**Kick-off: 16 L spraying hexacopter**

Our dealers want a battery-powered spraying hexacopter for small growers and contractors who treat orchards, rice and terraces where a tractor can't go. They sell it from a catalogue, ready to assemble in the field, and expect us to supply spares. Plan for 2,000 a year.

What it must do:
- Carry 16 L of spray. Weigh 22 kg with its battery and an empty tank.
- Hover for 0.13 h with a full load and land with a fifth of the charge left.
- Lift at least 1.7 times its take-off weight for gusts and quick climbs.
- Deliver at least 3.5 L/min in all at 3 bar, with the nozzles at least 250 mm above the ground when it stands.
- Pack into a circle of 1.2 m and a height of 0.7 m, to ride in a pickup bed. One person sets it up without tools.
- Survive a 2.2 g touchdown with a full tank, and 100 N pressed on any rotor by a helper during set-up.
- Work outdoors in the wet, from -10 to 40 °C, with pesticide and liquid fertiliser on every surface.
- Let the tank come off for repair without cutting a lead.

It must take the pack that our customers already own: 14 cells, 51.8 V, 18 Ah, rated 25 C, 6.5 kg, with a body of 160 x 255 x 105 mm, a handle at one end and a 250 A anti-spark plug with two data pins on its lead.

Works cost should stay under 2,600 dollars without the battery. Motors, electronics and pumps will eat most of that, so the airframe has to be cheap to repeat and quick to put together.

We are a moulding and light-alloy shop. Our injection moulds have no unscrewing cores, and our moulds for hollow goods open in two halves only.

**Design reasoning**

### What a full tank asks

16 kg of liquid on 22 kg makes 38 kg, or 6.3 kg a rotor in hover. The gust target asks 10.8 kg of each; I size for 13 kg, which is 128 N. A 2.2 g touchdown is 38 x 9.81 x 2.2 = 820 N.

### A propeller between the charge and the pickup

Hover power falls as propellers grow. With 30 inch ones I estimate 4,620 W, so 0.13 h takes 600 Wh of the pack's 932. With 24 inch ones it would be 30/24 times as much, 750 Wh, which eats into the reserve.

The pickup sets the upper limit. On 34 inch propellers the rotors need a circle of about 906 mm radius and fold to 1.23 m. At 30 inches the radius is 800, with 42 mm between tips, and the pods fold to 1.08 m.

A one-piece propeller, even turned the best way, would reach √(493² + 379²) = 622 mm from the centre, so the blades fold too.

### Arms that fold sideways

Arms that fold down pack smaller, but leave the pods 20 mm above the mud, and thrust then works on the latch with 128 N x 0.443 m = 57 N m. I use a vertical pin, 357 mm out and 28 mm beside the tube. Thrust bends the joint across its free direction. Each arm swings 113° into a clip on the next hinge.

A two-start threaded sleeve locks the arm all round, where a cam latch would grip at one place. Its 9 mm lead frees the thread in about three turns, and after 45 mm the sleeve is clear of the nose. The hinge's threaded nose is open on one side, so that the tube can swing in; a shell bonded to the tube completes the thread. A rubber ring drags on the tube to keep the sleeve from shaking loose, which a vibration test must prove.

Hinge, plug, shell and sleeve are moulded in PA6-GF30. Without unscrewing cores, the sleeve's internal thread is cut on a lathe.

### Aluminium inside, carbon outside

The inner stub is extruded 6063-T6, 39.9 mm outside, with lands 3.2 mm thick for screw threads. At the body's face it carries 128 x 0.635 = 81 N m, about 46 MPa on 1.77 cm³. The outer tube is bought carbon, 40 x 37 mm. Six in aluminium would weigh 0.47 kg more, far from the centre.

### Motor, pod and hub

A direct-drive outrunner avoids a gearbox in the spray. The blades take 2.2 N m in hover against 3 N m lasting, and 4.7 at full speed against 8.3 peak. Two sealed 6901 bearings, 25 mm apart, hold the shaft, and the lower one takes the 128 N of thrust.

The pod is die-cast A380: cup, tube saddle and controller seat in one piece. A cap with four M3 screws clamps the tube, and a cast peg sets the rotor upright. A bulkhead closes the tube's end.

The blades are moulded nylon. At full speed each pulls about 2,300 N, an estimate. Its eye has 137 mm² beside the hole, a mean of 17 MPa, and an estimated 45 at the hole's edge. Bending by lift is still to be worked out, and damp blades need a fatigue test. The bell and the hub yoke carry the propeller's changing loads, so they are forged 6061-T6, machined to run true.

### One moulding in the middle

Plates with milled clamps would need six sets of machined parts. One nylon moulding holds all six stubs, the wiring bay and the canopy's posts, and 2,000 a year spread the cost of its tool. Ribs 3 mm thick at the floor rise 15 mm above the arm axes, less in the nose, and brace the sockets against each other. The seats are drilled in a jig.

### The tank carries the battery

Two injection-moulded halves would put a long seam under pesticide. I mould the HDPE tank rotationally, in two mould halves, with blind threaded inserts in its 3 mm wall. Only filler and outlet pierce it. The threaded neck would lock in that mould, so it is moulded apart and spin-welded on.

The pack lies on a tray on the tank, 11 mm below the body, and slides out forward. Two sheet hangers with six M6 screws carry it all. At 2.2 g that is 25 kg x 9.81 x 2.2 / 6 = 90 N a screw. Tray, hangers and pump bracket have slots or wide holes, because the tank's shrinkage scatters.

### Legs

Four 19.05 mm aluminium tubes lean 21° onto skids 562 mm apart. Sawn tube in moulded sockets and tees costs little and is replaced piece by piece. The upper crossbars carry the tank, so their collars are closed and bolted through the legs; the lower ones are clamped braces.

### Spray line

4 L/min at 3 bar is 20 W of hydraulic work, so two 25 W diaphragm pumps of 2 L/min must be 40% efficient, which isn't shown yet. Four nozzles hang under the side and rear arms, and the aircraft flies away from its spray. Their fans lie across the track. A flow meter reports the rate and an empty tank.

Hose of 8 mm feeds the pumps and two Y fittings; 6 mm hose follows the arms in open guides and goes slack when they fold.

### Current and leads

At 38 kg, hover draws 4,620 / 51.8 = 89 A. Each controller is limited to 57 A, 342 A in all. The terminals bear 350 A, the connector 400 A for short peaks and the pack 450 A. Supply and signal leads run inside the arms, with a loose coil for the fold. The board is varnished and its bay drains at six corners.

### Assembly and service

Board, stubs and hinges go into the body first, then the leg frames. The tank comes complete with pumps, tray, radar and hangers, is lifted between the legs and held by four bolts. Arms, pods and leads follow, then the avionics plate, canopy and blades. Pumps, flow meter and radar have sealed plugs, and the hoses pull out of push-in fittings.

### Check against the brief

- **16 L:** to be tested. I estimate 16.4 L to the brim, but 1% more shrinkage each way would take 0.5 L of that, so the tank must be drawn larger.
- **22 kg:** missed. The pieces add up to about 24 kg, so take-off is 40 kg. I see no cheap way to save 2 kg around a fixed pack: will the buyer take 24, and what the changes below add?
- **0.13 h with a fifth left:** to be tested. At 40 kg hover takes about 5.0 kW by calculation, 70% of the charge; a cold pack gives less.
- **1.7 times take-off weight:** 78 / 40 = 1.95 by calculation; to be tested.
- **3.5 L/min at 3 bar:** the pumps are rated 4 L/min together; to be tested at pressure. Tips that pass 0.88 L/min each are still to be chosen.
- **Nozzle height:** met, 293 mm against 250.
- **Packed size:** met, 1.08 m across and 594 mm high, against 1.2 m and 700 mm.
- **Set-up by one person without tools:** met; sleeves, clips, blades and straps work by hand.
- **2.2 g touchdown:** to be tested; at 40 kg it is 863 N. With drift, the leg sockets reach an estimated 72 MPa, against about 100 for damp nylon.
- **100 N on a rotor:** missed while the pack is out: 100 N x 0.519 m = 52 N m tips the aircraft over a skid, and 17.5 kg x 9.81 x 0.281 m = 48 N m holds it. Over the skids' ends it is worse: 100 N x 0.464 m = 46 N m against 17.5 kg x 9.81 x 0.228 m = 39 N m. The skids must be longer and wider apart, until 100 N no longer tips it, and the leg sockets must bear that. Strength is to be tested. On an unlocked arm the hinge plug bears an estimated 45 to 60 MPa.
- **Wet, chemicals, -10 to 40 °C:** to be tested.
- **Tank off without cutting a lead:** met; with the pack out, four sealed plugs, four nozzle hoses and four bolts free it.
- **The customers' pack:** met for size; the tray is 192 x 290 mm, with 11 mm left above the pack. Its plug is rated 250 A: its maker must confirm peaks of 342 A, or the controllers' limit must fall.
- **Cost:** not costed; it must be, against the 2,600 dollars, before release. Moulded nylon joints, die-cast pods, sawn tube and a rotational mould serve it.
- **Spares:** no list yet; arm tube, plug and shell are bonded and must be sold as one.

Weak spots, which all stay open:
- The body's nylon reaches an estimated 81 MPa at full thrust. Its sockets and ribs must be thickened, to a size proved by a fatigue test on damp nylon; that adds weight.
- No pawl or sensor proves that a sleeve is home. Each hinge needs a sensor that blocks arming until it is.
- Only friction holds the folded blades; each arm needs a catch for them.
- The hinge pin runs in unsealed bores, which need seals.
- The aircraft itself has no stop button, and its battery plug lies inside the ring of rotors, out of reach while they turn. So we pack a transmitter with a guarded button, and set the flight controller to cut all six motors at once when it is pressed. A helper without the transmitter can't stop them, and needs a stop transmitter too.

Open points, which the model below doesn't show yet:
- Larger tank, nozzle tips of the right flow, thicker body, sleeve sensors, steadier skids, blade catches, pin seals, both transmitters: no release without them.
- Weight: the buyer's answer.

design.py (build123d, millimetres) builds the pieces and their assembly, and ends with product, the parts list, where each made piece names the folder of its shop programs. Its other words: bodies: what moves as one, the first standing still; joins: how the copies of a body hold; joints: a tree, each at 0 in the pose drawn; stops: copies that meet at the end of a range; cables: drawn only; order: each copy with the way it comes from, and how far; show: about six seconds of the product at work; slings: cloth or cord fast to two bodies; yearly: how many are made in a year; spec: the ratings, loads, sizes and flows of such a product; drives: what moves each axis; tools: tool points with their payload; balances: it walks, flies, swims or balances. Part 1 of 4:

FILE: design.py
"""Agricultural spraying hexacopter, 16 L: the nose points to -y, the filler to +y."""
import functools
import math

from build123d import *


def sin(angle):
    return math.sin(math.radians(angle))


def cos(angle):
    return math.cos(math.radians(angle))


def tan(angle):
    return math.tan(math.radians(angle))


def polar(r, angle):
    return r * cos(angle), r * sin(angle)


ADD, CUT, KEEP = Mode.ADD, Mode.SUBTRACT, Mode.INTERSECT
X, Y, Z = Vector(1, 0, 0), Vector(0, 1, 0), Vector(0, 0, 1)
SIDES = (1, -1)
CORNERS = ((1, 1), (-1, 1), (-1, -1), (1, -1))
DRAFT, CORE_DRAFT, DIE_DRAFT, LEAD_IN = 1, 0.6, 3, 0.7
M3_CLEAR, M4_CLEAR = 3.4, 4.5

# Airframe
ARMS, ARM_Z, ROTOR_R = 6, 508, 800
ARM_ANGLES = [360 / ARMS * k for k in range(ARMS)]
TUBE_D, TUBE_BORE, TUBE_END = 40, 37, 747
TUBE_SEAT = 25.4 * (1 + 37 / 64)  # a stock drill
STUB_D, STUB_START, STUB_WALL, STUB_LAND = TUBE_D - 0.1, 71, 1.6, 3.2
NOTCH_W, NOTCH_L, KEY_D = 3.175, 4.5, 3  # a notch under each end of the stub clocks it
ARM_LEAD, MULTICORE, LEAD_Z, SIGNAL_Z, BUNG_T = 4.5, 3, 7, 12, 5  # 12 AWG and signal leads

# Centre body and canopy: heights count from the arms' axes
FACE_R = 165
PLAN_QUARTER = [(FACE_R, 29), (136, 65), (127, 117), (41, 167)]
NOSE_Y = -PLAN_QUARTER[-1][1]
BODY_BOTTOM, BODY_TOP, BODY_WALL = -42, 32, 3
FLOOR_Z = BODY_BOTTOM + BODY_WALL
BODY_SKIN = [(BODY_BOTTOM, 11, 11), (-24, 2.4, 8.2), (0, 2, 4.5), (BODY_TOP, 2.6, 5.1)]  # height, set-back from the plan, set-back at the nose
BODY_ROOM = [(FLOOR_Z, 13, 13.6), (-23, 5.6, 11.1), (0, 5.35, 7.85), (BODY_TOP + 1, 5, 7.5)]
GRILLE_SLOTS, GRILLE_PITCH = 7, 11
SOCKET_D, SOCKET_LEAD_IN, SOCKET_CELLS = 47, 1, [(83.6, 90.5), (93.5, 102.5), (105.5, 127.5), (130.5, 160.6)]
BAY_R, BAY_TOP, RIB_R, RIB_TOP, RIB_WALL = 79, 24, 120, 15, 3  # the ribs rise above the arms' axes and brace the sockets against each other
NOSE_RIB_TOP = -8  # in the nose the ring rib is low, and leaves room for a driver at the camera's screws
STUB_SCREWS_R, STUB_SCREW_Z = (112, 146), 25
PLATE_POST_R, PLATE_Z, PLATE_R, PLATE_T = 92, 36, 101, 1.52
BOARD_Z, BOARD_R, BOARD_T, BOARD_HOLE_R, BOARD_SOCKET_R = -34, 60, 2, 59, 45
BOARD_HOLES = [polar(BOARD_HOLE_R, a) for a in (30, 150, 270)] + [polar(12, 210)]
XT90_PITCH, XT90_HOLE, XT30_PITCH, XT30_HOLE = 11, 4.8, 5, 2.7
MAIN_ANGLE, SMALL_SOCKETS = 30, [(-23, -19), (-23, 19)]
TERMINAL_W, TERMINAL_PITCH, TERMINAL_HOLE, TERMINAL_X, TERMINAL_Y = 16, 5.5, 2.4, 8, 13
TERMINAL_PINS = [(i * TERMINAL_PITCH, j * TERMINAL_PITCH) for i in (-1, 0, 1) for j in (-1, 0, 1)]
MAIN_PADS = [Rot(0, 0, MAIN_ANGLE) * Pos(TERMINAL_X, -s * TERMINAL_Y, 0) for s in SIDES]  # plus and minus, side by side
BARRIER_X, BARRIER_T, BARRIER_TOP, BARRIER_PLAY = (-2, 31), 3, -2, 0.7  # a rib of the body rises through the board between them
GROMMETS, GROMMET_HOLE, GROMMET_BORE = [(x, y) for y in (-32, 32) for x in (111, 129.5)], 13, 8.2  # lugs and plugs pass the holes
DRAIN_R, DRAIN_D = 86, 4  # in the bay's corners
COMPASS_Y, TONGUE_W = -120, 44  # the plate's tongue keeps the compass away from the heavy leads
CANOPY_SCREWS = [(sx * x, sy * y) for x, y in ((120, 69), (40, 142)) for sx, sy in CORNERS]
CANOPY_WALL, CANOPY_HEM, CANOPY_LEDGE, CANOPY_SEAT_Z = 2, 29, BODY_TOP + 2, 42
CANOPY_POST_Z, HEAT_INSERT_D = CANOPY_HEM, 4
NOSE_DIP = [(52, 0), (72, CANOPY_HEM)]  # the hem drops round the nose: half width, height
# The roof lies on rails that arch from nose to tail: the height of each at y = -ROOF_REACH, 0 and ROOF_REACH
ROOF_RAILS = {"hump": (47, 86, 45), "valley": (44, 79, 42), "ridge": (43, 82, 43), "foot": (42, 55, 32), "eaves": (34, 38, 30)}
ROOF_REACH, ROOF_T, RIDGE_X, RIDGE_SPREAD, RIDGE_ROUND = 160, 2.3, 91, 0.09, 1.5  # the ridges spread toward the nose
VALLEY_SHARE, FLANK_W, EAVES_X = 0.6, 30, 180
GASKET_T, GASKET_W = 3, 3.4
COLLAR_D, COLLAR_L = 48, 10
CAMERA_Z, CAMERA_W, CAMERA_H, CAMERA_L, LAMP_X = 21, 102, 38, 26, 33
CAMERA_SCREW_X, CAMERA_FOOT, CAMERA_NOTCH, NOSE_WALL = 24, (60, 13, 6), 32, 2.78
CAMERA_LEAD_HOLE = 9.5  # it passes the plug, and the foot covers it
NOSE_LEAN = math.degrees(math.atan((BODY_SKIN[3][2] - BODY_SKIN[2][2]) / BODY_TOP))
CAMERA_SEAT = Pos(0, NOSE_Y + BODY_SKIN[2][2], 0) * Rot(-NOSE_LEAN, 0, 0) * Pos(0, 0, CAMERA_Z)
CAMERA_HOLES = [((CAMERA_SEAT * Pos(k * CAMERA_SCREW_X, 0, 0)).position, M3_CLEAR if k else CAMERA_LEAD_HOLE) for k in (-1, 0, 1)]
INTO_NOSE = Vector(0, *polar(1, -NOSE_LEAN))

# Folding hinge: lengths count along the arm from the pin
FOLD_R, PIN_Y, FOLD = 357, -28, 113
PIN_D, PIN_PLAY, LUG_R, LUG_TOP, FORK = 8, 0.08, 9, 27, 20.1
HINGE_START, STUB_STOP, FRAME_BACK, FRAME_FRONT, FRAME_SIDE = -67, -12, -3, 9, 30
BARREL_D, HINGE_SCREWS_X, HINGE_PAD_R = 45, (-57, -27), 23
DOWEL_X, DOWEL_L, DOWEL_BOSS_R = STUB_STOP - NOTCH_L + KEY_D / 2 + 0.2, 8, 25
NOSE_D, NOSE_ROOT, NOSE_COLLAR, NOSE_THREAD_END, NOSE_CONE, NOSE_END, NOSE_LIP_Y = 49, 46.4, 3.5, 40, 44, 52, -7
SLEEVE_LEAD, STARTS, RIDGE_W, FLANK, THREAD_PLAY, RELIEF_W = 9, 2, 1.4, 30, 0.1, 5
SLEEVE_D, SLEEVE_L, SLEEVE_TURNS, SLEEVE_FLUTES = 55, 56, 5, 30
RING_D, RING_L, RING_SEAT, RING_LIP, RING_SQUEEZE = 50.5, 10, 45, 3, 0.3
PLUG_START, TUBE_START, PLUG_END, EYE_R = 0.5, 12, 62, 7.5
SHELL_GAP, SHELL_PEGS_X, PEG_D, PEG_HOLE = 0.3, (24, 44), 5, 5.1
CLIP_X, CLIP_Y, CLIP_T, CLIP_H, CLIP_LUG_H, CLIP_LUG_R = 3, 37, 11, 22, 8, 5.6
CLIP_SWING = 90 + 360 / ARMS - FOLD
CLIP_THROAT, CLIP_JAW, CLIP_HOLE = 37.5, 3.6, 4.1
CLIP_PLAY, CLIP_WASHER_GAP = 0.05, 0.7  # a wave washer on the lug keeps the clip where it is turned
CLIP_WASHER_Z = CLIP_LUG_H + CLIP_PLAY - CLIP_WASHER_GAP

# Motor pod and propeller: heights count from the arm's axis
POD_D, POD_BOTTOM, POD_TOP, POD_WALL, POD_PAD_Z = 90, -23, 3, 2.5, -17
CLAMP_START, CLAMP_D, CLAMP_GAP = -97, 45.6, 0.5
CLAMP_EAR_X, CLAMP_EAR_Y, CLAMP_EAR_TOP, CLAMP_CHEEK_H = -92, 30, 6, 13
CLAMP_SCREWS = [(x, s * 25.2) for x in (-85, -76) for s in SIDES]
CLAMP_PEG_X, CLAMP_PEG_H, CLAMP_GATE_X, CLAMP_TAP = -68, 2.5, -56, 9
BULKHEAD_X, BULKHEAD_BACK, PORT_R, POD_SEAL_T = -49.3, -46, 16, 6
POD_DRAINS, POD_DRAIN_D = [polar(33.5, a) for a in range(0, 360, 90)], 3.5
BASE_SCREWS, BASE_SCREW_SINK = [(sx * 22, sy * 22) for sx, sy in CORNERS], 1.8
BASE_TOP, TOWER_D, TOWER_TOP, REGISTER_D = 6, 32, 34, 84.6
BEARING_D, BEARING_W, BEARING_RING, SHAFT_D = 24, 6, 15.8, 12  # 6901
BEARINGS_Z, BEARING_SEAT = (POD_TOP, TOWER_TOP - BEARING_W), BEARING_D - 0.01  # M7
STATOR_D, STATOR_Z, STATOR_H, SLOTS, POLES, COIL_Z = 81, 14, 18, 36, 42, 10.5
MAGNET_BORE, MAGNET_D, MAGNET_Z, MAGNET_TOP = 81.8, 86.4, 13, 33
PHASE_X, PHASE_PITCH, PHASE_PLUG, PHASE_LEAD = 32, 7.5, (9, 24, 10), 3.5  # 14 AWG
PHASE_WINDOW = [size + 1 for size in PHASE_PLUG[:2]]  # the plug passes it
ESC, ESC_X, ESC_SOCKET_L = (60, 32, 9), 2, 8
PRELOAD_GAP, FORGING_STOCK, FORGE_DRAFT = 1.2, 1, 3
BELL_Z, BELL_TOP, BELL_VENTS, PILOT_D, PILOT_H = 7, 43, 8, 15.5, 2
HUB_SCREWS, YOKE_T = [(sx * 11, sy * 11) for sx, sy in CORNERS], 5
PIVOT_X, PIVOT_D, BLADE_Z, ROOT_R, ROOT_T, EYE_D, EYE_T = 35, 12, 62, 15, 6, 20, 10
WASHER_T, WAVE_GAP, HUB_PLATE_T, BUSH_L, BUSH_BORE = 1, 0.9, 1.9, 15, 6.2
YOKE_SEAT_Z = BLADE_Z - EYE_T / 2 - WASHER_T
HUB_PLATE_Z = BLADE_Z + EYE_T / 2 + WASHER_T + WAVE_GAP
BUSH_Z = HUB_PLATE_Z - BUSH_L
STOP_X, STOP_Y, STOP_T, BLADE_FOLD = 19.3, 14.5, 4.2, 92.5
# 30 x 11 inch, from the pivot: span, leading edge, trailing edge, thickness, thickness at the edges, pitch angle
BLADE = [(15, ROOT_R, -ROOT_R, ROOT_T, ROOT_T, 0),
         (27, 17, -17, 5.9, 4.6, 2.5),
         (42, 21, -24, 5.6, 2.4, 6.5),
         (58, 24, -32, 5.4, 1.2, 9),
         (73, 25, -37, 5.3, 1, 10),
         (91, 24.5, -36, 5.2, 0.9, 10),
         (120, 23.3, -33.6, 4.9, 0.9, 10),
         (165, 21.4, -30, 4.4, 0.9, 9.5),
         (215, 19.3, -26, 3.9, 0.9, 9),
         (265, 17.2, -21.8, 3.3, 0.9, 8.5),
         (305, 15.6, -18.5, 2.8, 0.9, 8),
         (328, 14.5, -16, 2.5, 0.9, 7.5),
         (338, 14, -11, 2.2, 0.9, 7.5),
         (344, 12, 0, 1.6, 0.9, 7.5)]
# A rotor lifts 6.4 kg at 2750 rpm and 13 kg at full speed
CAMBER = 0.075

# Nozzles, under the side and rear pods
NOZZLE_ARMS = (0, 1, 2, 3)
HOLDER_D, HOLDER_FLANGE, HOLDER_HUB, HOLDER_END, HOLDER_SCREW_Y = 35, 13, 21, -77, 13.5
ROD_D, ROD_WALL, ROD_TOP, ROD_END, ROD_SCREW_Z, ROD_SLOT_Z, ROD_SLOT = 14.287, 1.6, -38, -148, -44, -99, (28, 7.5)
NOZZLE_CAP_Z, NOZZLE_CAP_H, NOZZLE_SCREW_Z, NOZZLE_LUG_X = -190, 22, ROD_END + 5, -13.6
UNION_AT, UNION_TILT, UNION_L = (-52, 0, -72), 47, 36
GUIDE_L, GUIDE_DROP, HINGE_GUIDE_X, POD_GUIDE_X = 10, 8, -40, -110  # a guide for the hose under the hinge's barrel, and one before the clamp

# Landing gear: a leg frame's z runs up the legs from the skid's axis
SKID_X, SKID_Z, SKID_L, LEG_Y, LEG_LEAN = 281, 15, 480, 64, 21
LEG_D, LEG_WALL, LEG_SEAT, FITTING_D = 19.05, 1.6, 19.3, 25  # 3/4 inch tube
LEG_TOP = (ARM_Z + BODY_BOTTOM - SKID_Z) / cos(LEG_LEAN)
LEG_TOP_X = SKID_X - LEG_TOP * sin(LEG_LEAN)
LEG_START, LEG_END, SOCKET_L = LEG_D / 2, LEG_TOP - 8, 42
TEE_L, TEE_H, TEE_BOLT_Z, SOCKET_BOLT_Z = 34, 46, 22, -30
FLANGE_T, FLANGE_SCREWS = 4, [(-2, 18.5), (-2, -18.5), (-21, 0)]
GUSSET_T, GUSSET_GAP, GUSSET_REACH, GUSSET_SLOPE = 2.4, 8.6, 24, 25
RUNGS_Z, RUNG_RING_H, RUNG_H, RUNG_W, RUNG_SLOT, RUNG_BOLT_Y = (132, 311), 26, 18, 12, 4, 46
RUNG_STOP_Z = RUNGS_Z[1] + RUNG_RING_H / 2 + 3
RUNG_PAD_Y, RUNG_SLIT, HOSE_CLIP_X, HOSE_CLIP_Z, SUCTION_HOSE, NOZZLE_HOSE = 41, 1.6, 11.5, 4.5, 8, 6
SKID_CAP_L, SKID_CAP_END = 57, 6
PLUG_HOLDER_Z, MAIN_PLUG_X, MAIN_PLUG = 421, 24, (17, 30, 37)

# Tank
TANK_WALL, TANK_ROUND, TANK_BOTTOM, TANK_WAIST, TANK_SHOULDER, TANK_TOP = 3, 6, 196, 254, 302, 367
TANK_X, TANK_FRONT, TANK_BACK, TANK_CORNER, TANK_KEEL_X, FRONT_LEAN = 168, -201, 205, 48, 84, 0.16
CHIN, CHIN_SLOPE, CHANNEL_W, CHANNEL_DEPTH = (0, -192, 230), 0.42, 120, 4
PAD_Y, PAD_LEAN, PAD_FOOT, PAD_TOP, PAD_W, PAD_FLARE, PAD_NOTCH = -194, 0.1, 259, 332, 136, 1.6, 25  # the radar's pocket
FILLER_Y, FILLER_R, NECK_D, NECK_TOP = 237, 68, 104, 398
NECK_PITCH, NECK_ROOT, NECK_RIDGE, NECK_PLAY, NECK_BORE, NECK_FLANGE = 6, 100, 1.2, 0.3, 94, 110
FILLER_HOLE = 98.35  # for a 3 7/8 inch hole saw
OUTLET_Y, OUTLET_END, OUTLET_BORE, OUTLET_HOLE = 36, 179, 22, 25.4 * (1 + 1 / 8)
OUTLET_THREAD, OUTLET_PITCH = 33.25, 25.4 / 11  # G1
OUTLET_PORT, PORT_PITCH = 13.16, 25.4 / 19  # G1/4
CAP_D, CAP_LOBES, CAP_SKIRT, CAP_WALL, SEAL_T, SEAL_SQUEEZE = 121, 12, 374, 2.5, 2, 0.4
CAP_ROOF = NECK_TOP + SEAL_T - SEAL_SQUEEZE
TETHER_W, TETHER_T, TETHER_R, TETHER_TAB, TETHER_EYE, TETHER_HOLE = 15, 2, 10, 8, 30, 10.8
TETHER_KNEE, TETHER_SLOPE, TETHER_ARCH = 25, 60, 28
DECK_Z, DECK_X, DECK_BACK, INSERT_HEAD = 344, 102, 150, 2
TRAY_X, TRAY_FRONT, TRAY_BACK, TRAY_T = 96, -154, 136, 2.28
TRAY_TAB = (44, 8)
TRAY_SCREWS = [(s * 88, y) for y in (-130, -8, 114) for s in SIDES]
TRAY_Z = DECK_Z + INSERT_HEAD
STRAPS_Y, STRAP_W, STRAP_T = (-88, 62), 25, 1.5
BATTERY, BATTERY_FRONT = (160, 255, 105), -146
GRIP_PAD, GRIP_PAD_X = (12, 220, 2), 62
HANGER_T, HANGER_R, HANGER_W, HANGER_RISE, HANGER_REACH = 3.04, 4, 102, 14, 28
HANGER_BOLT_X, HANGER_BOLTS_Y, CLINCH_HOLE = 133, (-38, 0, 38), 5.4
HANGER_HOLE, SHRINK_SLOT = 9, (8.8, 4.8)  # room for the scatter of the tank's shrinkage
RADAR_Z, RADAR = 292, (68, 18, 64)
PAD_SCREWS = [(s * x, z) for x, z in ((38, 318), (43, RADAR_Z), (38, 269)) for s in SIDES]
PUMP_X, PUMP_Y, PUMP_DROP, PUMP_D, PUMP_PORT_Y = 100, -16, 25, 44, 46
PUMP_SCREWS = [(sx * 23, sy * 11) for sx, sy in CORNERS]
BRACKET_T, BRACKET_SCREWS = 3.04, [(sx * 60, sy * 11) for sx, sy in CORNERS]
BRACKET_Z = TANK_BOTTOM - INSERT_HEAD - BRACKET_T
Y_FITTING_AT = (177, PUMP_Y + PUMP_PORT_Y, 210)


def polygon(points, plane=Plane.XY):
    """A face through (u, v) or (u, v, corner radius)."""
    face = Face(Wire.make_polygon([p[:2] for p in points]))
    if face.normal_at().Z < 0:
        face = Face(Wire.make_polygon([p[:2] for p in reversed(points)]))
    for radius in {p[2] for p in points if len(p) > 2}:
        corners = [Vector(p[:2]) for p in points if p[2:] == (radius,)]
        face = face.fillet_2d(radius, [v for v in face.vertices() if any((Vector(v) - c).length < 1e-6 for c in corners)])
    return plane * face


def oblong(u0, u1, v0, v1, radius=0):
    return [(u, v, radius) if radius else (u, v) for u, v in ((u0, v0), (u1, v0), (u1, v1), (u0, v1))]


def hexagon(apothem, radius=0):
    return [(*polar(apothem / cos(30), a + 30), *([radius] if radius else [])) for a in ARM_ANGLES]


def level(z):
    return Plane.XY.offset(z)


def across(y):
    """The plane of x and z at that y."""
    return Plane.XZ.offset(-y)


def block(points, plane, way, length, draft=0, mode=ADD):
    """Feature: an outline extruded one way, narrowing by its draft."""
    face = polygon(points, plane)
    add(extrude(face if face.normal_at().dot(way) > 0 else -face, length, taper=draft, mode=Mode.PRIVATE), mode=mode)


def parted(points, plane, up, down, draft=DRAFT, mode=ADD):
    """Feature: an outline extruded both ways from a parting plane."""
    block(points, plane, plane.z_dir, up, draft, mode)
    block(points, plane, -plane.z_dir, down, draft, mode)


def turned(profile, at=(0, 0, 0), way=Z, mode=ADD):
    """Feature: a profile of (radius, length) revolved about an axis."""
    way = Vector(way).normalized()
    out = Plane(at, z_dir=way).x_dir
    add(revolve(polygon(profile, Plane(at, x_dir=out, z_dir=out.cross(way))), Axis(at, way), mode=Mode.PRIVATE), mode=mode)


def post(at, way, d, length, draft=0, mode=ADD):
    """Feature: a round boss that narrows by its draft."""
    turned([(0, 0), (d / 2, 0), (d / 2 - length * tan(draft), length), (0, length)], at, way, mode)


def hole(at, way, d, depth, draft=0):
    post(at, way, d, depth, draft, CUT)


def bored(at, way, d, depth):
    """Feature: a blind hole that ends in the drill's point."""
    turned([(0, 0), (d / 2, 0), (d / 2, depth), (0, depth + d / 2 / tan(59))], at, way, CUT)


def keyed(width, length):
    """A plug's tongue: its two corners at -y, the minus pole's end, are cut off."""
    u, v, cut = width * 7 / 18, length / 2 - width / 9, width / 5
    return [(u, v), (-u, v), (-u, cut - v), (cut - u, -v), (u - cut, -v), (u, cut - v)]


def socket(plug, place):
    """Feature: the keyed pocket for a plug of that width, length and height, under the place where the plug stands."""
    block(keyed(*plug[:2]), Plane(place), -Plane(place).z_dir, 2 / 3 * plug[0], mode=CUT)


def inset(points, by):
    """An anticlockwise outline with each side moved in; by is one distance, or one a side."""
    by = by if isinstance(by, list) else [by] * len(points)
    sides = []
    for (ax, ay), (bx, by_), d in zip(points, points[1:] + points[:1], by):
        length = math.hypot(bx - ax, by_ - ay)
        nx, ny = (ay - by_) / length, (bx - ax) / length
        sides.append((nx, ny, nx * ax + ny * ay + d))
    return [((c * q - r * b) / (a * q - p * b), (a * r - p * c) / (a * q - p * b)) for (a, b, c), (p, q, r) in zip(sides[-1:] + sides[:-1], sides)]


def eased(start, end, u):
    """A smooth curve between two ends, each (u, value, slope)."""
    (u0, a, p), (u1, b, q) = start, end
    t, h = (u - u0) / (u1 - u0), u1 - u0
    return (1 + 2 * t) * (1 - t) ** 2 * a + t * (1 - t) ** 2 * h * p + t * t * (3 - 2 * t) * b + t * t * (t - 1) * h * q


# ---------------------------------------------------------------- centre body

def plan(set_back, at_nose=None):
    """The sixteen-sided plan of body and canopy."""
    half = PLAN_QUARTER + [(-x, y) for x, y in reversed(PLAN_QUARTER)]
    points = half + [(-x, -y) for x, y in half]
    return inset(points, [at_nose if at_nose is not None and a[1] == b[1] == NOSE_Y else set_back for a, b in zip(points, points[1:] + points[:1])])


def tiers(rows, corner=0):
    with BuildPart() as stack:
        loft([polygon([(*p, corner) if corner else p for p in plan(back, nose)], level(z)) for z, back, nose in rows], ruled=True)
    return stack.part


def leg_screw_places():
    return [(sx * (LEG_TOP_X + u), sy * LEG_Y + v) for sx, sy in CORNERS for u, v in FLANGE_SCREWS]


def body_sector():
    """One arm's socket, with the ribs beside it."""
    r = SOCKET_D / 2
    with BuildPart() as sector:
        turned([(0, BAY_R + 1.5), (r, BAY_R + 1.5), (r, FACE_R), (0, FACE_R)], way=X)
        block([(r, 0), (r + 0.7, FLOOR_Z - 1), (-r - 0.7, FLOOR_Z - 1), (-r, 0)], Plane.YZ.offset(BAY_R + 1.5), X, FACE_R - BAY_R - 1.5)
        post((PLATE_POST_R, 0, r - 2), Z, 7, PLATE_Z - r + 2, DRAFT)
        for x in STUB_SCREWS_R:
            post((x, 0, r - 2), Z, 8, STUB_SCREW_Z - r + 2, DRAFT)
        for x in (104, 129):
            block(oblong(x - 1, x + 1, -r + 0.2, r - 0.2), level(0), Z, r + 4, CORE_DRAFT)
        # The stub's notch slides over this key and stops on it.
        block(oblong(STUB_START - 6, STUB_START + NOTCH_L + 0.2, -KEY_D / 2 - 0.22, KEY_D / 2 + 0.22, KEY_D / 2 + 0.2), level(FLOOR_Z - 1), Z,
              STUB_LAND - STUB_D / 2 - FLOOR_Z + 0.5, CORE_DRAFT)
        block(oblong(BAY_R / cos(30) + 2, FACE_R, -RIB_WALL / 2, RIB_WALL / 2), level(FLOOR_Z - 1).rotated((0, 0, 30)), Z, RIB_TOP - FLOOR_Z + 1,
              CORE_DRAFT)
    return sector.part


def socket_mouth():
    """The round boss on the outer wall, drafted both ways from the parting."""
    with BuildPart() as mouth:
        post((FACE_R - 4.4, 0, 0), X, SOCKET_D - 0.6, 4.4)
        block([(FACE_R - 5, -30), (FACE_R - 0.5, -30), (FACE_R, 0), (FACE_R - 0.5, 30), (FACE_R - 5, 30)], across(-30), Y, 60, mode=KEEP)
    return mouth.part


def socket_underside():
    """An arch, cored from below between three webs; the seat is drilled through these."""
    r, low = TUBE_SEAT / 2 - 0.4, BODY_BOTTOM - 1
    with BuildPart() as cells:
        for x0, x1 in SOCKET_CELLS:
            block(oblong(x0, x1, -r - 1, r + 1), level(low), Z, r - low + 1, CORE_DRAFT)
        with BuildSketch(Plane.YZ.offset(BAY_R)):
            with BuildLine():
                ThreePointArc((r, 0), (0, r), (-r, 0))
                Polyline((-r, 0), (-r - 0.7, low), (r + 0.7, low), (r, 0))
            make_face()
        extrude(amount=FACE_R - BAY_R, mode=KEEP)
    return cells.part


@functools.cache
def body_framing():
    """The bay's wall, the sockets, ribs and bosses that stand on the floor."""
    foot = FLOOR_Z - 1
    with BuildPart() as framing:
        block(hexagon(RIB_R + RIB_WALL / 2), level(foot), Z, RIB_TOP - foot, CORE_DRAFT)
        block(hexagon(RIB_R - RIB_WALL / 2 + 0.7), level(RIB_TOP + 1), -Z, RIB_TOP - foot + 2, CORE_DRAFT, CUT)
        block(oblong(-CAMERA_W / 2, CAMERA_W / 2, NOSE_Y, -BAY_R), level(NOSE_RIB_TOP), Z, BAY_TOP - NOSE_RIB_TOP, mode=CUT)
        block(hexagon(BAY_R + 3.5), level(foot), Z, BAY_TOP - foot, CORE_DRAFT)
        block(hexagon(BAY_R + 0.7), level(BAY_TOP + 1), -Z, BAY_TOP - foot + 2, CORE_DRAFT, CUT)
        with PolarLocations(0, ARMS, 30):  # cable notches at the bay's corners
            block(oblong(BAY_R - 5, BAY_R + 25, -15, 15), level(BAY_TOP + 1), -Z, BAY_TOP - RIB_TOP - 1, 3, CUT)
        with PolarLocations(0, ARMS):
            add(body_sector())
        with Locations(*CANOPY_SCREWS):
            turned([(0, foot), (6, foot), (5.4, RIB_TOP - 1), (4.7, RIB_TOP + 1), (4.5, CANOPY_POST_Z), (0, CANOPY_POST_Z)])
        with Locations(*leg_screw_places()):
            post((0, 0, foot), Z, 8.4, 16, DRAFT)
        with Locations(*BOARD_HOLES):
            post((0, 0, foot), Z, 8.4, BOARD_Z - foot, DRAFT)
        block(oblong(*BARRIER_X, -BARRIER_T / 2, BARRIER_T / 2), level(foot).rotated((0, 0, MAIN_ANGLE)), Z, BARRIER_TOP - foot, CORE_DRAFT)
        add(tiers([(z, back + 1.2, nose + 1.2) for z, back, nose in BODY_SKIN + [(PLATE_Z + 1, *BODY_SKIN[-1][1:])]]), mode=KEEP)
    return framing.part


def socket_holes():
    """The seat and the screw holes of one stub, which are drilled."""
    with BuildPart() as holes:
        post((FACE_R + 1, 0, 0), -X, TUBE_SEAT, FACE_R - BAY_R + 2)
        post((FACE_R, 0, 0), -X, TUBE_SEAT + 2 * SOCKET_LEAD_IN, SOCKET_LEAD_IN + 0.5, 45)
        for r in STUB_SCREWS_R:
            post((r, 0, STUB_SCREW_Z), -Z, M3_CLEAR, 8)
    return holes.part


@functools.cache
def make_centre_body(finished=True):
    with BuildPart() as body:
        add(tiers(BODY_SKIN))
        with GridLocations(GRILLE_PITCH, 0, GRILLE_SLOTS, 1):
            add(loft([polygon(oblong(-w, w, NOSE_Y, NOSE_Y + deep), level(z)) for z, w, deep in ((BODY_BOTTOM - 1, 1.8, 12.4), (-9, 1.3, 7.1))],
                     ruled=True, mode=Mode.PRIVATE), mode=CUT)
        add(tiers(BODY_ROOM), mode=CUT)
        with PolarLocations(0, ARMS):
            add(socket_mouth())
        add(body_framing())
        with PolarLocations(0, ARMS):
            add(socket_underside().fuse(socket_holes()) if finished else socket_underside(), mode=CUT)
        with BuildPart(mode=CUT):
            with Locations(*CANOPY_SCREWS):
                post((0, 0, BODY_BOTTOM), Z, 6.4, CANOPY_POST_Z - BODY_BOTTOM - 11, CORE_DRAFT)
                post((0, 0, CANOPY_POST_Z), -Z, HEAT_INSERT_D, 8)
            with Locations(*leg_screw_places()):
                post((0, 0, BODY_BOTTOM), Z, 3.35, 14, CORE_DRAFT)
            with Locations(*BOARD_HOLES):
                post((0, 0, BOARD_Z), -Z, HEAT_INSERT_D, 5.5)
            with PolarLocations(PLATE_POST_R, ARMS):
                post((0, 0, PLATE_Z), -Z, 2.4, 10.5)
            with PolarLocations(DRAIN_R, ARMS, 30):
                post((0, 0, FLOOR_Z), -Z, DRAIN_D, BODY_WALL, DRAFT)
            if finished:
                with Locations(*GROMMETS):
                    post((0, 0, BODY_BOTTOM), Z, GROMMET_HOLE, BODY_WALL)
                for at, d in CAMERA_HOLES:
                    post(at - INTO_NOSE, INTO_NOSE, d, NOSE_WALL + 2)
    return body.part


def ridge_at(y):
    return RIDGE_X - RIDGE_SPREAD * y


def roof_height(x, y):
    """The canopy's roof: a hump in the middle, and on each side a valley, a ridge, and a hollow flank that runs out in a shelf."""
    t, x, crest = y / ROOF_REACH, abs(x), ridge_at(y)
    hump, valley, ridge, foot, eaves = (top + (tail - nose) / 2 * t + ((nose + tail) / 2 - top) * t * t for nose, top, tail in ROOF_RAILS.values())
    low, out = VALLEY_SHARE * crest, crest + FLANK_W
    shelf = (eaves - foot) / (EAVES_X - out)
    if x < low:
        return eased((0, hump, 0), (low, valley, 0), x)
    if x < crest:
        return eased((low, valley, 0), (crest, ridge, 2 * (ridge - valley) / (crest - low)), x)
    if x < out:
        return eased((crest, ridge, 2 * (foot - ridge) / FLANK_W - shelf), (out, foot, shelf), x)
    return foot + shelf * (x - out)


@functools.cache
def under_roof():
    """All that lies under the roof, lofted from nose to tail."""
    def section(y):
        curve = lambda x0, x1, steps: Edge.make_spline([(x, y, roof_height(x, y)) for k in range(steps + 1) for x in [x0 + (x1 - x0) * k / steps]],
                                                       parameters=list(range(steps + 1)))
        inner, outer = ridge_at(y) - RIDGE_ROUND, ridge_at(y) + RIDGE_ROUND
        left, crown, right = curve(-EAVES_X, -outer, 9), curve(-inner, inner, 10), curve(outer, EAVES_X, 9)
        crests = [Edge.make_spline([a @ 1, b @ 0], [a % 1, b % 0]) for a, b in ((left, crown), (crown, right))]
        sides = Wire.make_polygon([right @ 1, (EAVES_X, y, -20), (-EAVES_X, y, -20), left @ 0], close=False)
        return Wire([left, crests[0], crown, crests[1], right, *sides.edges()])
    return Solid.make_loft([section(k * (6 - NOSE_Y) / 3) for k in range(-3, 4)])


def rim_bevel():
    """Within the bevel that runs round the roof's edge."""
    def ring(set_back, height):
        points, edge, steps = plan(set_back), plan(0), [0, 0.25, 0.5, 0.75, 1]
        lift = lambda p, q, t: Vector(*p).multiply(1 - t) + Vector(*q).multiply(t)
        edges = []
        for k in range(len(points)):
            spots = [(lift(points[k - 1], points[k], t), lift(edge[k - 1], edge[k], t)) for t in steps]
            edges.append(Edge.make_spline([p + Z * height(e.X, e.Y) for p, e in spots], parameters=steps))
        return Wire(edges)
    return Solid.make_loft([ring(-2, lambda x, y: -10), ring(-2, lambda x, y: roof_height(x, y) - 4.5), ring(6, lambda x, y: roof_height(x, y) + 5.5),
                            ring(8, lambda x, y: 110)], ruled=True)


def below_hem():
    """All that lies under the canopy's hem. A notch behind the camera lets the canopy lift off alone."""
    (x0, z0), (x1, z1) = NOSE_DIP
    notch = [(-CAMERA_NOTCH - 3, z0), (-CAMERA_NOTCH, z1 - 1, 2), (CAMERA_NOTCH, z1 - 1, 2), (CAMERA_NOTCH + 3, z0)]
    with BuildPart() as below:
        block(oblong(-250, 250, -250, 250), level(CANOPY_HEM), -Z, 100)
        block([(-x1, z1), (-x0, z0, 6), *notch, (x0, z0, 6), (x1, z1), (x1, z1 + 1), (-x1, z1 + 1)], across(-100), -Y, 160, mode=CUT)
    return below.part


@functools.cache
def make_canopy():
    lean = lambda z: (z - CANOPY_HEM) * tan(DRAFT)
    with BuildPart() as room:
        add(tiers([(CANOPY_LEDGE - 1, 5.4, 7.9), (100, 7.5, 10)], 3))
        add(Pos(0, 0, -ROOF_T) * under_roof(), mode=KEEP)
        add(tiers([(z, CANOPY_WALL + lean(z), None) for z in (-5, CANOPY_LEDGE)], 3))
        with Locations(*CANOPY_SCREWS):
            turned([(0, CANOPY_POST_Z), (4, CANOPY_POST_Z), (4.3, CANOPY_SEAT_Z - 4), (5.5, CANOPY_SEAT_Z - 2), (5.9, 70), (0, 70)], mode=CUT)
    with BuildPart() as canopy:
        block([(*p, 5.5) for p in plan(lean(-4))], level(-4), Z, 100, DRAFT)
        add(under_roof(), mode=KEEP)
        add(rim_bevel(), mode=KEEP)
        add(room.part, mode=CUT)
        block(oblong(-38, 38, NOSE_Y + CANOPY_WALL + 0.3, NOSE_Y + 5.5), level(CANOPY_LEDGE), Z, 6, 2, CUT)  # cores out the nose's wide ledge
        add(below_hem() - Solid.make_box(500, 500, 100, Plane((-250, -250, CANOPY_HEM))), mode=CUT)
        with Locations(*CANOPY_SCREWS):
            turned([(0, 70), (4.1, 70), (3.7, CANOPY_SEAT_Z), (2, CANOPY_SEAT_Z), (2.3, CANOPY_POST_Z), (0, CANOPY_POST_Z)], mode=CUT)
    return canopy.part


def gasket_outline(width, corner):
    back, nose = BODY_SKIN[-1][1:]
    return [(*p, corner) for p in plan(back - 0.3 + width, nose - 0.3 + width)]


GASKET_OUTER, GASKET_INNER = gasket_outline(0, 3), gasket_outline(GASKET_W, 2)


def make_canopy_gasket():
    with BuildPart() as gasket:
        block(GASKET_OUTER, Plane.XY, Z, GASKET_T)
        block(GASKET_INNER, Plane.XY, Z, GASKET_T, mode=CUT)
    return gasket.part


def make_centre_plate():
    with BuildPart() as plate:
        with BuildSketch():
            add(polygon(hexagon(PLATE_R, 30)))
            with Locations((0, COMPASS_Y + TONGUE_W / 2)):
                RectangleRounded(TONGUE_W, 2 * TONGUE_W, TONGUE_W / 2 - 4)
            with PolarLocations(PLATE_POST_R, ARMS):
                Circle(M3_CLEAR / 2, mode=CUT)
            with PolarLocations(60, ARMS):  # cable windows
                RectangleRounded(34, 18, 6, mode=CUT)
        extrude(amount=PLATE_T)
    return plate.part


def barrier_slot(margin=0):
    (start, end), play = BARRIER_X, BARRIER_PLAY + margin
    return polygon(oblong(start - play, end + play, -BARRIER_T / 2 - play, BARRIER_T / 2 + play, 1), Plane.XY.rotated((0, 0, MAIN_ANGLE)))


def make_distribution_board():
    with BuildPart() as board:
        with BuildSketch():
            add(polygon(hexagon(BOARD_R)))
            with Locations(*BOARD_HOLES):
                Circle(1.6, mode=CUT)
            with Locations(*MAIN_PADS), Locations(*TERMINAL_PINS):
                Circle(TERMINAL_HOLE / 2, mode=CUT)
            add(barrier_slot(), mode=CUT)
            with Locations(*SMALL_SOCKETS), GridLocations(XT30_PITCH, 0, 2, 1):
                Circle(XT30_HOLE / 2, mode=CUT)
            with PolarLocations(BOARD_SOCKET_R, ARMS), GridLocations(0, XT90_PITCH, 1, 2):
                Circle(XT90_HOLE / 2, mode=CUT)
        extrude(amount=BOARD_T)
    return board.part


def make_root_collar():
    r, bore = COLLAR_D / 2, TUBE_D / 2 - 0.5
    with BuildPart() as collar:
        turned([(bore, 0), (r, 0), (r - 0.2, COLLAR_L, 1), (bore, COLLAR_L)])
        with PolarLocations(r + 0.4, 36, 5):
            hole((0, 0, COLLAR_L), -Z, 2.2, COLLAR_L - 1.5)
    return collar.part


def stub_screw_places():
    """Each screw's place along the arm, and the way that its head faces."""
    return [(r, Z) for r in STUB_SCREWS_R] + [(FOLD_R + x, way) for x in HINGE_SCREWS_X for way in (Z, Y, -Z, -Y)]


def make_stub_tube():
    """Four lands in its bore give the screws a diameter of thread."""
    r, end = STUB_D / 2, FOLD_R + STUB_STOP
    with BuildPart() as stub:
        turned([(0, STUB_START), (r - LEAD_IN, STUB_START), (r, STUB_START + LEAD_IN), (r, end), (0, end)], way=X)
        with BuildSketch(Plane.YZ):
            Circle(r - STUB_WALL)
            Rectangle(STUB_D - 2 * STUB_LAND, STUB_D - 2 * STUB_LAND, mode=KEEP)
        extrude(amount=end, mode=CUT)
        with BuildSketch():
            with Locations((STUB_START, 0), (end, 0)):
                SlotOverall(2 * NOTCH_L, NOTCH_W)
        extrude(amount=-r, mode=CUT)
        for x, way in stub_screw_places():
            hole(X * x, way, 3, TUBE_D)
    return stub.part


BUNG_W = STUB_D - 2 * STUB_LAND + 1.6
BUNG_OUTLINE = oblong(-BUNG_W / 2, BUNG_W / 2, -BUNG_W / 2, BUNG_W / 2, 14)
BUNG_HOLES = [((s * XT90_PITCH / 2, LEAD_Z), ARM_LEAD - 0.5) for s in SIDES] + [((0, SIGNAL_Z), MULTICORE - 0.5)]


def make_stub_bung():
    """It grips the leads and keeps out the spray from the hinge.
    The fitter slits it from each hole to the rim, so that it goes over the finished leads; the slits close"""
    with BuildPart() as bung:
        block(BUNG_OUTLINE, Plane.XY, Z, BUNG_T)
        for at, d in BUNG_HOLES:
            hole(at, Z, d, BUNG_T)
    return bung.part


# ---------------------------------------------------------------- folding hinge

SLEEVE_PLANE = Plane.YZ.offset(FRAME_FRONT)


def thread_grooves(deepest, mouth, width, start, end, lead=SLEEVE_LEAD, starts=STARTS):
    """A right-handed groove along z, width wide at its deepest radius."""
    open_w = width + 2 * abs(mouth - deepest) * tan(FLANK)
    section = polygon([(deepest, -width / 2), (mouth, -open_w / 2), (mouth, open_w / 2), (deepest, width / 2)], Plane.XZ)
    turn = Solid.sweep(section, Edge.make_helix(lead, lead, deepest), is_frenet=True)
    pitch = lead / starts
    return [Pos(0, 0, start + pitch * k) * turn for k in range(-starts - 1, int((end - start) / pitch) + 2)]


@functools.cache
def nose():
    """The threaded nose all round: hinge body and thread shell each have a part of it. A plain collar keeps the groove off its root."""
    crest, root, length = NOSE_D / 2, NOSE_ROOT / 2, NOSE_THREAD_END - FRAME_FRONT
    with BuildPart() as threaded:
        turned([(0, NOSE_COLLAR), (crest, NOSE_COLLAR), (crest, length - 2), (root - 0.3, length), (0, length)])
        for groove in thread_grooves(root + 0.02, crest + 0.3, SLEEVE_LEAD / STARTS - RIDGE_W - (NOSE_D - NOSE_ROOT) * tan(FLANK), 0, length):
            add(groove, mode=CUT)
    with BuildPart() as whole:
        turned([(0, FRAME_FRONT), (crest + 0.05, FRAME_FRONT), (crest + 0.05, FRAME_FRONT + NOSE_COLLAR + 0.1),
                (root, FRAME_FRONT + NOSE_COLLAR + 0.4), (root, NOSE_CONE), (FORK + 1.8, NOSE_END), (0, NOSE_END + 1)], way=X)
        add(SLEEVE_PLANE * threaded.part)
    return whole.part

def hinge_trough():
    """The fork and the open side of the nose, through which the tube swings in."""
    gape = FORK + 60 * tan(CORE_DRAFT)
    with BuildPart() as trough:
        with BuildSketch(Plane.YZ.offset(STUB_STOP + 3)):
            with BuildLine():
                ThreePointArc((0, -FORK), (FORK, 0), (0, FORK))
                Polyline((0, FORK), (-60, gape), (-60, -gape), (0, -FORK))
            make_face()
        extrude(amount=NOSE_END - STUB_STOP)
        block([(STUB_STOP + 3, FORK + 1), (STUB_STOP + 4.4, FORK + 1), (STUB_STOP + 3, -61)], level(-30), Z, 60, mode=CUT)
    return trough.part


def hinge_cells(side):
    """The cells between the ribs on the pin's side (-1) and the clip's side (1)."""
    with BuildPart() as cells:
        if side < 0:
            for z in (-23.5, -15.3, -7.1, 1.1, 9.3, 17.5):
                block(oblong(-16.8, -11.2, z, z + 6), across(-45), Y, 33, CORE_DRAFT)
        else:
            for s in SIDES:
                block(oblong(-0.4, 6.4, s * 9.2, s * 24.3), across(45), -Y, 40, CORE_DRAFT)
            block(oblong(-4, 10, -4.6, 4.6), across(45), -Y, 45 - FRAME_SIDE, CORE_DRAFT)
            block(oblong(-0.2, 6.2, -4.4, 4.4), across(FRAME_SIDE), -Y, 12, CORE_DRAFT)
        hole((HINGE_START, 0, 0), X, BARREL_D + 1, 120)
    return cells.part


def hinge_core():
    """The slide's pin for the stub's seat, which leaves stock for boring."""
    mouth = TUBE_SEAT / 2 - 0.2
    with BuildPart() as core:
        turned([(0, HINGE_START), (mouth + LEAD_IN + 0.2, HINGE_START), (mouth, HINGE_START + LEAD_IN + 0.2),
                (mouth - (STUB_STOP - HINGE_START) * tan(CORE_DRAFT), STUB_STOP), (17.2, STUB_STOP),
                (17, STUB_STOP + 5), (0, STUB_STOP + 5)], way=X)
    return core.part


def clip_lug_outline():
    """Its two flats stop the clip, along the arm and swung out."""
    r = CLIP_LUG_R
    knee = (CLIP_X + r, CLIP_Y + r * tan(CLIP_SWING / 2))
    top = CLIP_Y + r + 1.5
    corner = (knee[0] - (top - knee[1]) * tan(CLIP_SWING), top)
    return [(CLIP_X - r, FRAME_SIDE - 2), (CLIP_X + r, FRAME_SIDE - 2), (*knee, r - 0.1), corner, (CLIP_X - r, top, 4)]


@functools.cache
def make_hinge_body(finished=True):
    r, seat = BARREL_D / 2, LUG_TOP - 0.2
    lug = [(FRAME_FRONT, PIN_Y - LUG_R, LUG_R - 0.1), (FRAME_FRONT, FRAME_SIDE), (FRAME_BACK, FRAME_SIDE), (FRAME_BACK, -2), (-19, -12),
           (-19, PIN_Y - LUG_R, 3)]
    with BuildPart() as hinge:
        turned([(0, HINGE_START), (r + 0.5, HINGE_START), (r + 0.5, HINGE_START + 2), (r, HINGE_START + 2.5), (r, 0), (0, 0)], way=X)
        add(nose())
        block(oblong(FRAME_FRONT - 1, NOSE_END + 2, -30, NOSE_LIP_Y), level(-30), Z, 60, mode=CUT)
        post((FRAME_FRONT, 0, 0), -X, 2 * seat, 2)  # the sleeve's seat
        parted(lug, Plane.XY, LUG_TOP, LUG_TOP)
        parted(clip_lug_outline(), Plane.XY, CLIP_WASHER_Z, CLIP_LUG_H, CORE_DRAFT)
        for x in HINGE_SCREWS_X:
            for way in (Z, Y, -Z, -Y):
                post(X * x + way * (r - 2), way, 8, HINGE_PAD_R - r + 2, 10)
        post((sum(HINGE_SCREWS_X) / 2, 0, r - 2), Z, 15, 2.4, 10)
        post((DOWEL_X, 0, 2 - r), -Z, 8, DOWEL_BOSS_R - r + 2, 10)
        for s in SIDES:  # ribs fan out from the pin
            for cell in ([(3.6, -21.5), (6.4, -22.5), (6.4, 2), (3.6, 2)], [(-1, -21), (1.8, -21), (1.8, 2), (-1, 2)],
                         [(-4.8, -22.6), (-2.8, -21.2), (-2.8, -5), (-12, -10.6)],
                         [(-7, -25.8), (-6.2, -24), (-13.8, -11.8), (-16.5, -13.4), (-16.5, -21)],
                         [(-7.2, -27.8), (-16.5, -23.2), (-16.5, -34.4), (-6, -34.4)]):
                block(cell, level(s * LUG_TOP), -s * Z, 2.2 if cell[0][0] < -4 else 3.4, 3, CUT)
        add(hinge_trough(), mode=CUT)
        add(hinge_core(), mode=CUT)
        for s in SIDES:
            add(hinge_cells(s), mode=CUT)
            hole((0, PIN_Y, s * LUG_TOP), -s * Z, PIN_D - 0.3, LUG_TOP - FORK, DRAFT)
        if finished:
            bored((HINGE_START, 0, 0), X, TUBE_SEAT, STUB_STOP - HINGE_START)
            hole((0, PIN_Y, -LUG_TOP), Z, PIN_D, 2 * LUG_TOP)
            hole((CLIP_X, CLIP_Y, -CLIP_LUG_H), Z, CLIP_HOLE, 2 * CLIP_LUG_H)
            hole(X * DOWEL_X, -Z, KEY_D, DOWEL_BOSS_R)
            for x in HINGE_SCREWS_X:
                for way in (Z, Y, -Z, -Y):
                    hole(X * x, way, M3_CLEAR, r + 2)
    return hinge.part


def plug_core():
    with BuildPart() as core:
        post((PLUG_END, 0, 0), -X, 32, PLUG_END + EYE_R + 1, CORE_DRAFT)
    return core.part


@functools.cache
def make_hinge_plug(finished=True):
    """Bonded into the arm tube. Its head fills the fork and turns on the hinge pin; it bears 100 N on the pod of an unlocked arm."""
    half, r, front, wall = FORK - 0.1, TUBE_BORE / 2 - 0.1, FRAME_FRONT - 0.3, 3.8
    head = [(front, 0), (PLUG_START, 0), (-EYE_R, PIN_Y + 12, 8), (-EYE_R, PIN_Y - EYE_R, EYE_R - 0.1), (front, PIN_Y - EYE_R, EYE_R + 1)]
    with BuildPart() as cells:
        for s in SIDES:
            block([(front - wall, -6), (wall - EYE_R, PIN_Y + 11), (wall - EYE_R, PIN_Y + 6.5), (0, PIN_Y + 7.5), (front - wall, PIN_Y + 5)],
                  level(s * half), -s * Z, half - 2, CORE_DRAFT)
        hole((-EYE_R, 0, 0), X, TUBE_D - 1, 20)
    with BuildPart() as plug:
        parted(head, Plane.XY, half, half, CORE_DRAFT)
        add(cells.part, mode=CUT)
        turned([(0, PLUG_START - 0.4), (TUBE_D / 2 - 0.2, PLUG_START + 0.4), (TUBE_D / 2 - 0.1, TUBE_START), (r, TUBE_START), (r, PLUG_END - 1.5),
                (r - 1, PLUG_END), (0, PLUG_END)], way=X)
        add(plug_core(), mode=CUT)
        for s in SIDES:
            hole((0, PIN_Y, s * half), -s * Z, PIN_D - 0.2, half, 0.5)
        if finished:
            hole((0, PIN_Y, -half), Z, PIN_D, 2 * half)
            for x in SHELL_PEGS_X:
                hole(X * x, -Y, PEG_HOLE, TUBE_D)
    return plug.part


SHELL_FACE, SHELL_GATE = NOSE_LIP_Y - SHELL_GAP, (FRAME_FRONT + SHELL_GAP, -21.6, 0)


@functools.cache
def make_thread_shell():
    """Bonded on the tube, it closes the nose's open side, so that the sleeve grips a whole thread. Its pegs clock the tube on the plug."""
    with BuildPart() as shell:
        add(nose())
        block(oblong(FRAME_FRONT + SHELL_GAP, NOSE_END, -30, 30), across(SHELL_FACE), -Y, 30, DRAFT, KEEP)
        post(SHELL_GATE, X, 2.6, 1)  # the gate's pad, which nothing rubs
        hole((0, 0, 0), X, TUBE_D + 0.1, NOSE_END)
        for x in SHELL_PEGS_X:
            post((x, -TUBE_D / 2 - 1, 0), Y, PEG_D + 0.04, 5, DRAFT)
    return shell.part


PIN_HEAD_D, PIN_HEAD_H, PIN_TAP = 13, 2, 12


def make_hinge_pin():
    r, end = (PIN_D - PIN_PLAY) / 2, -2 * LUG_TOP - 0.2
    with BuildPart() as pin:
        turned([(0, end), (r - 0.4, end), (r, end + 0.4), (r, 0), (PIN_HEAD_D / 2, 0), (PIN_HEAD_D / 2, PIN_HEAD_H - 0.4),
                (PIN_HEAD_D / 2 - 0.4, PIN_HEAD_H), (0, PIN_HEAD_H)])
        hole((0, 0, end), Z, 5, PIN_TAP)
        hole((0, 0, end), Z, 4.2, PIN_TAP + 2.5)
    return pin.part


SLEEVE_BORE, SLEEVE_GROOVE_D, SLEEVE_RELIEF = NOSE_ROOT + 0.3, NOSE_D + 0.2, NOSE_THREAD_END - FRAME_FRONT + 2
SLEEVE_MOUTH, SLEEVE_MOUTH_L, SLEEVE_END = NOSE_D + 0.5, NOSE_COLLAR + 1, SLEEVE_L + RING_L - RING_LIP
SLEEVE_PARTING = 1.8  # the gate's scar stays clear of the hinge's frame


def make_lock_sleeve(finished=True):
    """Along z from the hinge's frame. Tightened by hand against that, it bridges the nose's root, and its flanks press the tube into the nose."""
    r, bore, crest, seat = SLEEVE_D / 2, TUBE_D / 2 + 0.1, SLEEVE_BORE / 2, RING_SEAT / 2
    with BuildPart() as sleeve:
        turned([(crest, 0), (r - 0.3, 0), (r, SLEEVE_PARTING), (r - 0.5, 45), (RING_D / 2 - 0.2, SLEEVE_L), (seat, SLEEVE_L), (seat - 0.08, SLEEVE_END),
                (bore, SLEEVE_END), (bore + 0.1, SLEEVE_L - 2), (crest - 0.9, SLEEVE_L - 8), (crest - 0.4, SLEEVE_RELIEF + RELIEF_W)])
        with PolarLocations(r + 0.9, SLEEVE_FLUTES, 180 / SLEEVE_FLUTES):
            hole((0, 0, 50), -Z, 4, 46, CORE_DRAFT)
        if finished:
            with BuildPart(mode=CUT):
                post((0, 0, 0), Z, NOSE_D + 2, SLEEVE_RELIEF + 1)
                add(thread_grooves(SLEEVE_GROOVE_D / 2, crest - 0.3, RIDGE_W + THREAD_PLAY, SLEEVE_LEAD / STARTS / 2, SLEEVE_RELIEF - 1), mode=KEEP)
            turned([(0, 0), (SLEEVE_MOUTH / 2, 0), (SLEEVE_MOUTH / 2, SLEEVE_MOUTH_L, 0.4), (crest, SLEEVE_MOUTH_L), (crest, SLEEVE_RELIEF),
                    (SLEEVE_GROOVE_D / 2 + 0.05, SLEEVE_RELIEF), (SLEEVE_GROOVE_D / 2 + 0.05, SLEEVE_RELIEF + RELIEF_W),
                    (0, SLEEVE_RELIEF + RELIEF_W)], mode=CUT)
    return sleeve.part


def make_sleeve_ring():
    """Bonded on the sleeve's end. Its lip drags on the tube, so that the sleeve can't shake loose or slide by its weight."""
    r, seat, lip, step = RING_D / 2, RING_SEAT / 2 + 0.05, TUBE_D / 2 - RING_SQUEEZE, RING_L - RING_LIP
    with BuildPart() as ring:
        turned([(seat, 0), (r, 0), (r - 0.2, RING_L, 1), (lip, RING_L), (lip, step + 0.6), (lip + 0.6, step), (seat, step)])
    return ring.part


def clip_reach():
    """From the clip's pivot to the axis of the neighbouring tube when that is folded."""
    px, py = FOLD_R * cos(60) - PIN_Y * sin(60), FOLD_R * sin(60) + PIN_Y * cos(60)
    return (px - FOLD_R - CLIP_X) * cos(CLIP_SWING) + (py - CLIP_Y) * sin(CLIP_SWING) - PIN_Y


@functools.cache
def make_transport_clip():
    """From its pivot along x. Each jaw springs 1.25 mm over the folded tube of the next arm; they hold three times that arm's weight."""
    c, r, t, jaw = clip_reach(), TUBE_D / 2, CLIP_T / 2, CLIP_JAW
    lip = math.sqrt(r * r - (CLIP_THROAT / 2) ** 2)
    with BuildPart() as clip:
        with BuildSketch(Plane.XZ):
            with Locations((c, 0)):
                Circle(r + jaw)
            add(polygon([(-t, -CLIP_H), (12, -CLIP_H), (30, -15), (c - 17, -12), (c - 17, 12), (30, 15), (12, CLIP_H), (-t, CLIP_H)]))
            add(polygon(oblong(c + lip, c + 2 * r, -2 * r, 2 * r)), mode=CUT)
            for s in SIDES:
                add(polygon([(c + lip, s * CLIP_THROAT / 2), (c + lip + 2, s * CLIP_THROAT / 2), (c + 21, s * 27), (c + 19.6, s * 29.4),
                             (c + lip, s * (CLIP_THROAT / 2 + jaw + 0.3)), (c, s * (r + jaw - 0.1))]))
            with Locations((c, 0)):
                Circle(r, mode=CUT)
            add(polygon(oblong(-t, CLIP_LUG_R, -CLIP_LUG_H - CLIP_PLAY, CLIP_LUG_H + CLIP_PLAY)), mode=CUT)
        extrude(amount=t, both=True)
        block([(-t, -t, t - 0.1), (c + 30, -t), (c + 30, t), (-t, t, t - 0.1)], level(-40), Z, 80, mode=KEEP)
        for s in SIDES:
            for x0, x1, top in ((7.8, 13.5, 19.4), (15.5, 21.5, 16.2), (23.5, 29, 13.3), (31, 35.5, 11.2)):
                pitch = (top + 1) / 2
                for z in (pitch * (row - 1.5) for row in range(4)):
                    start = 4.2 if x0 < 8 and abs(z) > pitch else x0  # the ears' cells reach toward the bolt
                    block(oblong(start, x1, z + 1 - pitch / 2, z - 1 + pitch / 2), across(s * t), -s * Y, t - 1.2, 2, CUT)
            hole((0, 0, s * CLIP_H), -s * Z, CLIP_HOLE + 0.3, CLIP_H - CLIP_LUG_H, CORE_DRAFT)
    return clip.part


def make_arm_tube():
    """From the hinge pin along the arm. It comes cut and drilled for the pegs that set the rotor's axis upright."""
    with BuildPart() as tube:
        turned(oblong(TUBE_BORE / 2, TUBE_D / 2, TUBE_START, TUBE_END - FOLD_R), way=X)
        for x, way in [(x, -Y) for x in SHELL_PEGS_X] + [(ROTOR_R + CLAMP_PEG_X - FOLD_R, -Z)]:
            hole(X * x, way, PEG_HOLE, TUBE_D)
    return tube.part


# ---------------------------------------------------------------- motor pod

BULKHEAD_FACE = Pos(BULKHEAD_X, 0, -TUBE_D / 2) * Rot(0, DRAFT, 0) * Pos(0, 0, TUBE_D / 2) * Plane.YZ.location


def tube_room(d=TUBE_D):
    """The tube's seat, as far as the bulkhead."""
    with BuildPart() as room:
        post((CLAMP_START - 1, 0, 0), X, d, -CLAMP_START)
        split(bisect_by=Plane(BULKHEAD_FACE), keep=Keep.BOTTOM)
    return room.part


def pod_room():
    """The hollow of the cup and of the tube's saddle."""
    r = POD_D / 2 - POD_WALL
    with BuildPart() as room:
        turned([(0, POD_BOTTOM + POD_WALL), (r - 5.3, POD_BOTTOM + POD_WALL, 1), (r - 4.9, -12.5), (r - 0.5, -12.5, 1), (r - 0.1, POD_TOP),
                (0, POD_TOP)])
        add(tube_room())
        hole((CLAMP_PEG_X, 0, -TUBE_D / 2 - 0.5), Z, PEG_D + 0.08, CLAMP_PEG_H + 0.5, 2)  # leaves the peg that clocks the pod
    return room.part


def lead_port():
    """The slide's pin for the way from the tube into the cup, under the rim; the arm's plug passes it."""
    start, length = BULKHEAD_X - 1, 15
    with BuildPart() as port_:
        post((start, 0, 0), X, 2 * PORT_R, length, DIE_DRAFT)
        block([(start, CLAMP_GAP), (start + length, CLAMP_GAP - length * tan(DIE_DRAFT)), (start + length, -20), (start, -20)], across(-20), Y, 40,
              mode=KEEP)
    return port_.part


def clamp_shell(side, end):
    """The upper (1) or lower (-1) half of the smooth sleeve round the tube."""
    with BuildPart() as half:
        post((CLAMP_START, 0, 0), X, CLAMP_D, end - CLAMP_START)
        block(oblong(CLAMP_START, end, -CLAMP_D, CLAMP_D), level(side * CLAMP_GAP), side * Z, CLAMP_D, DIE_DRAFT / 2, KEEP)
    return half.part
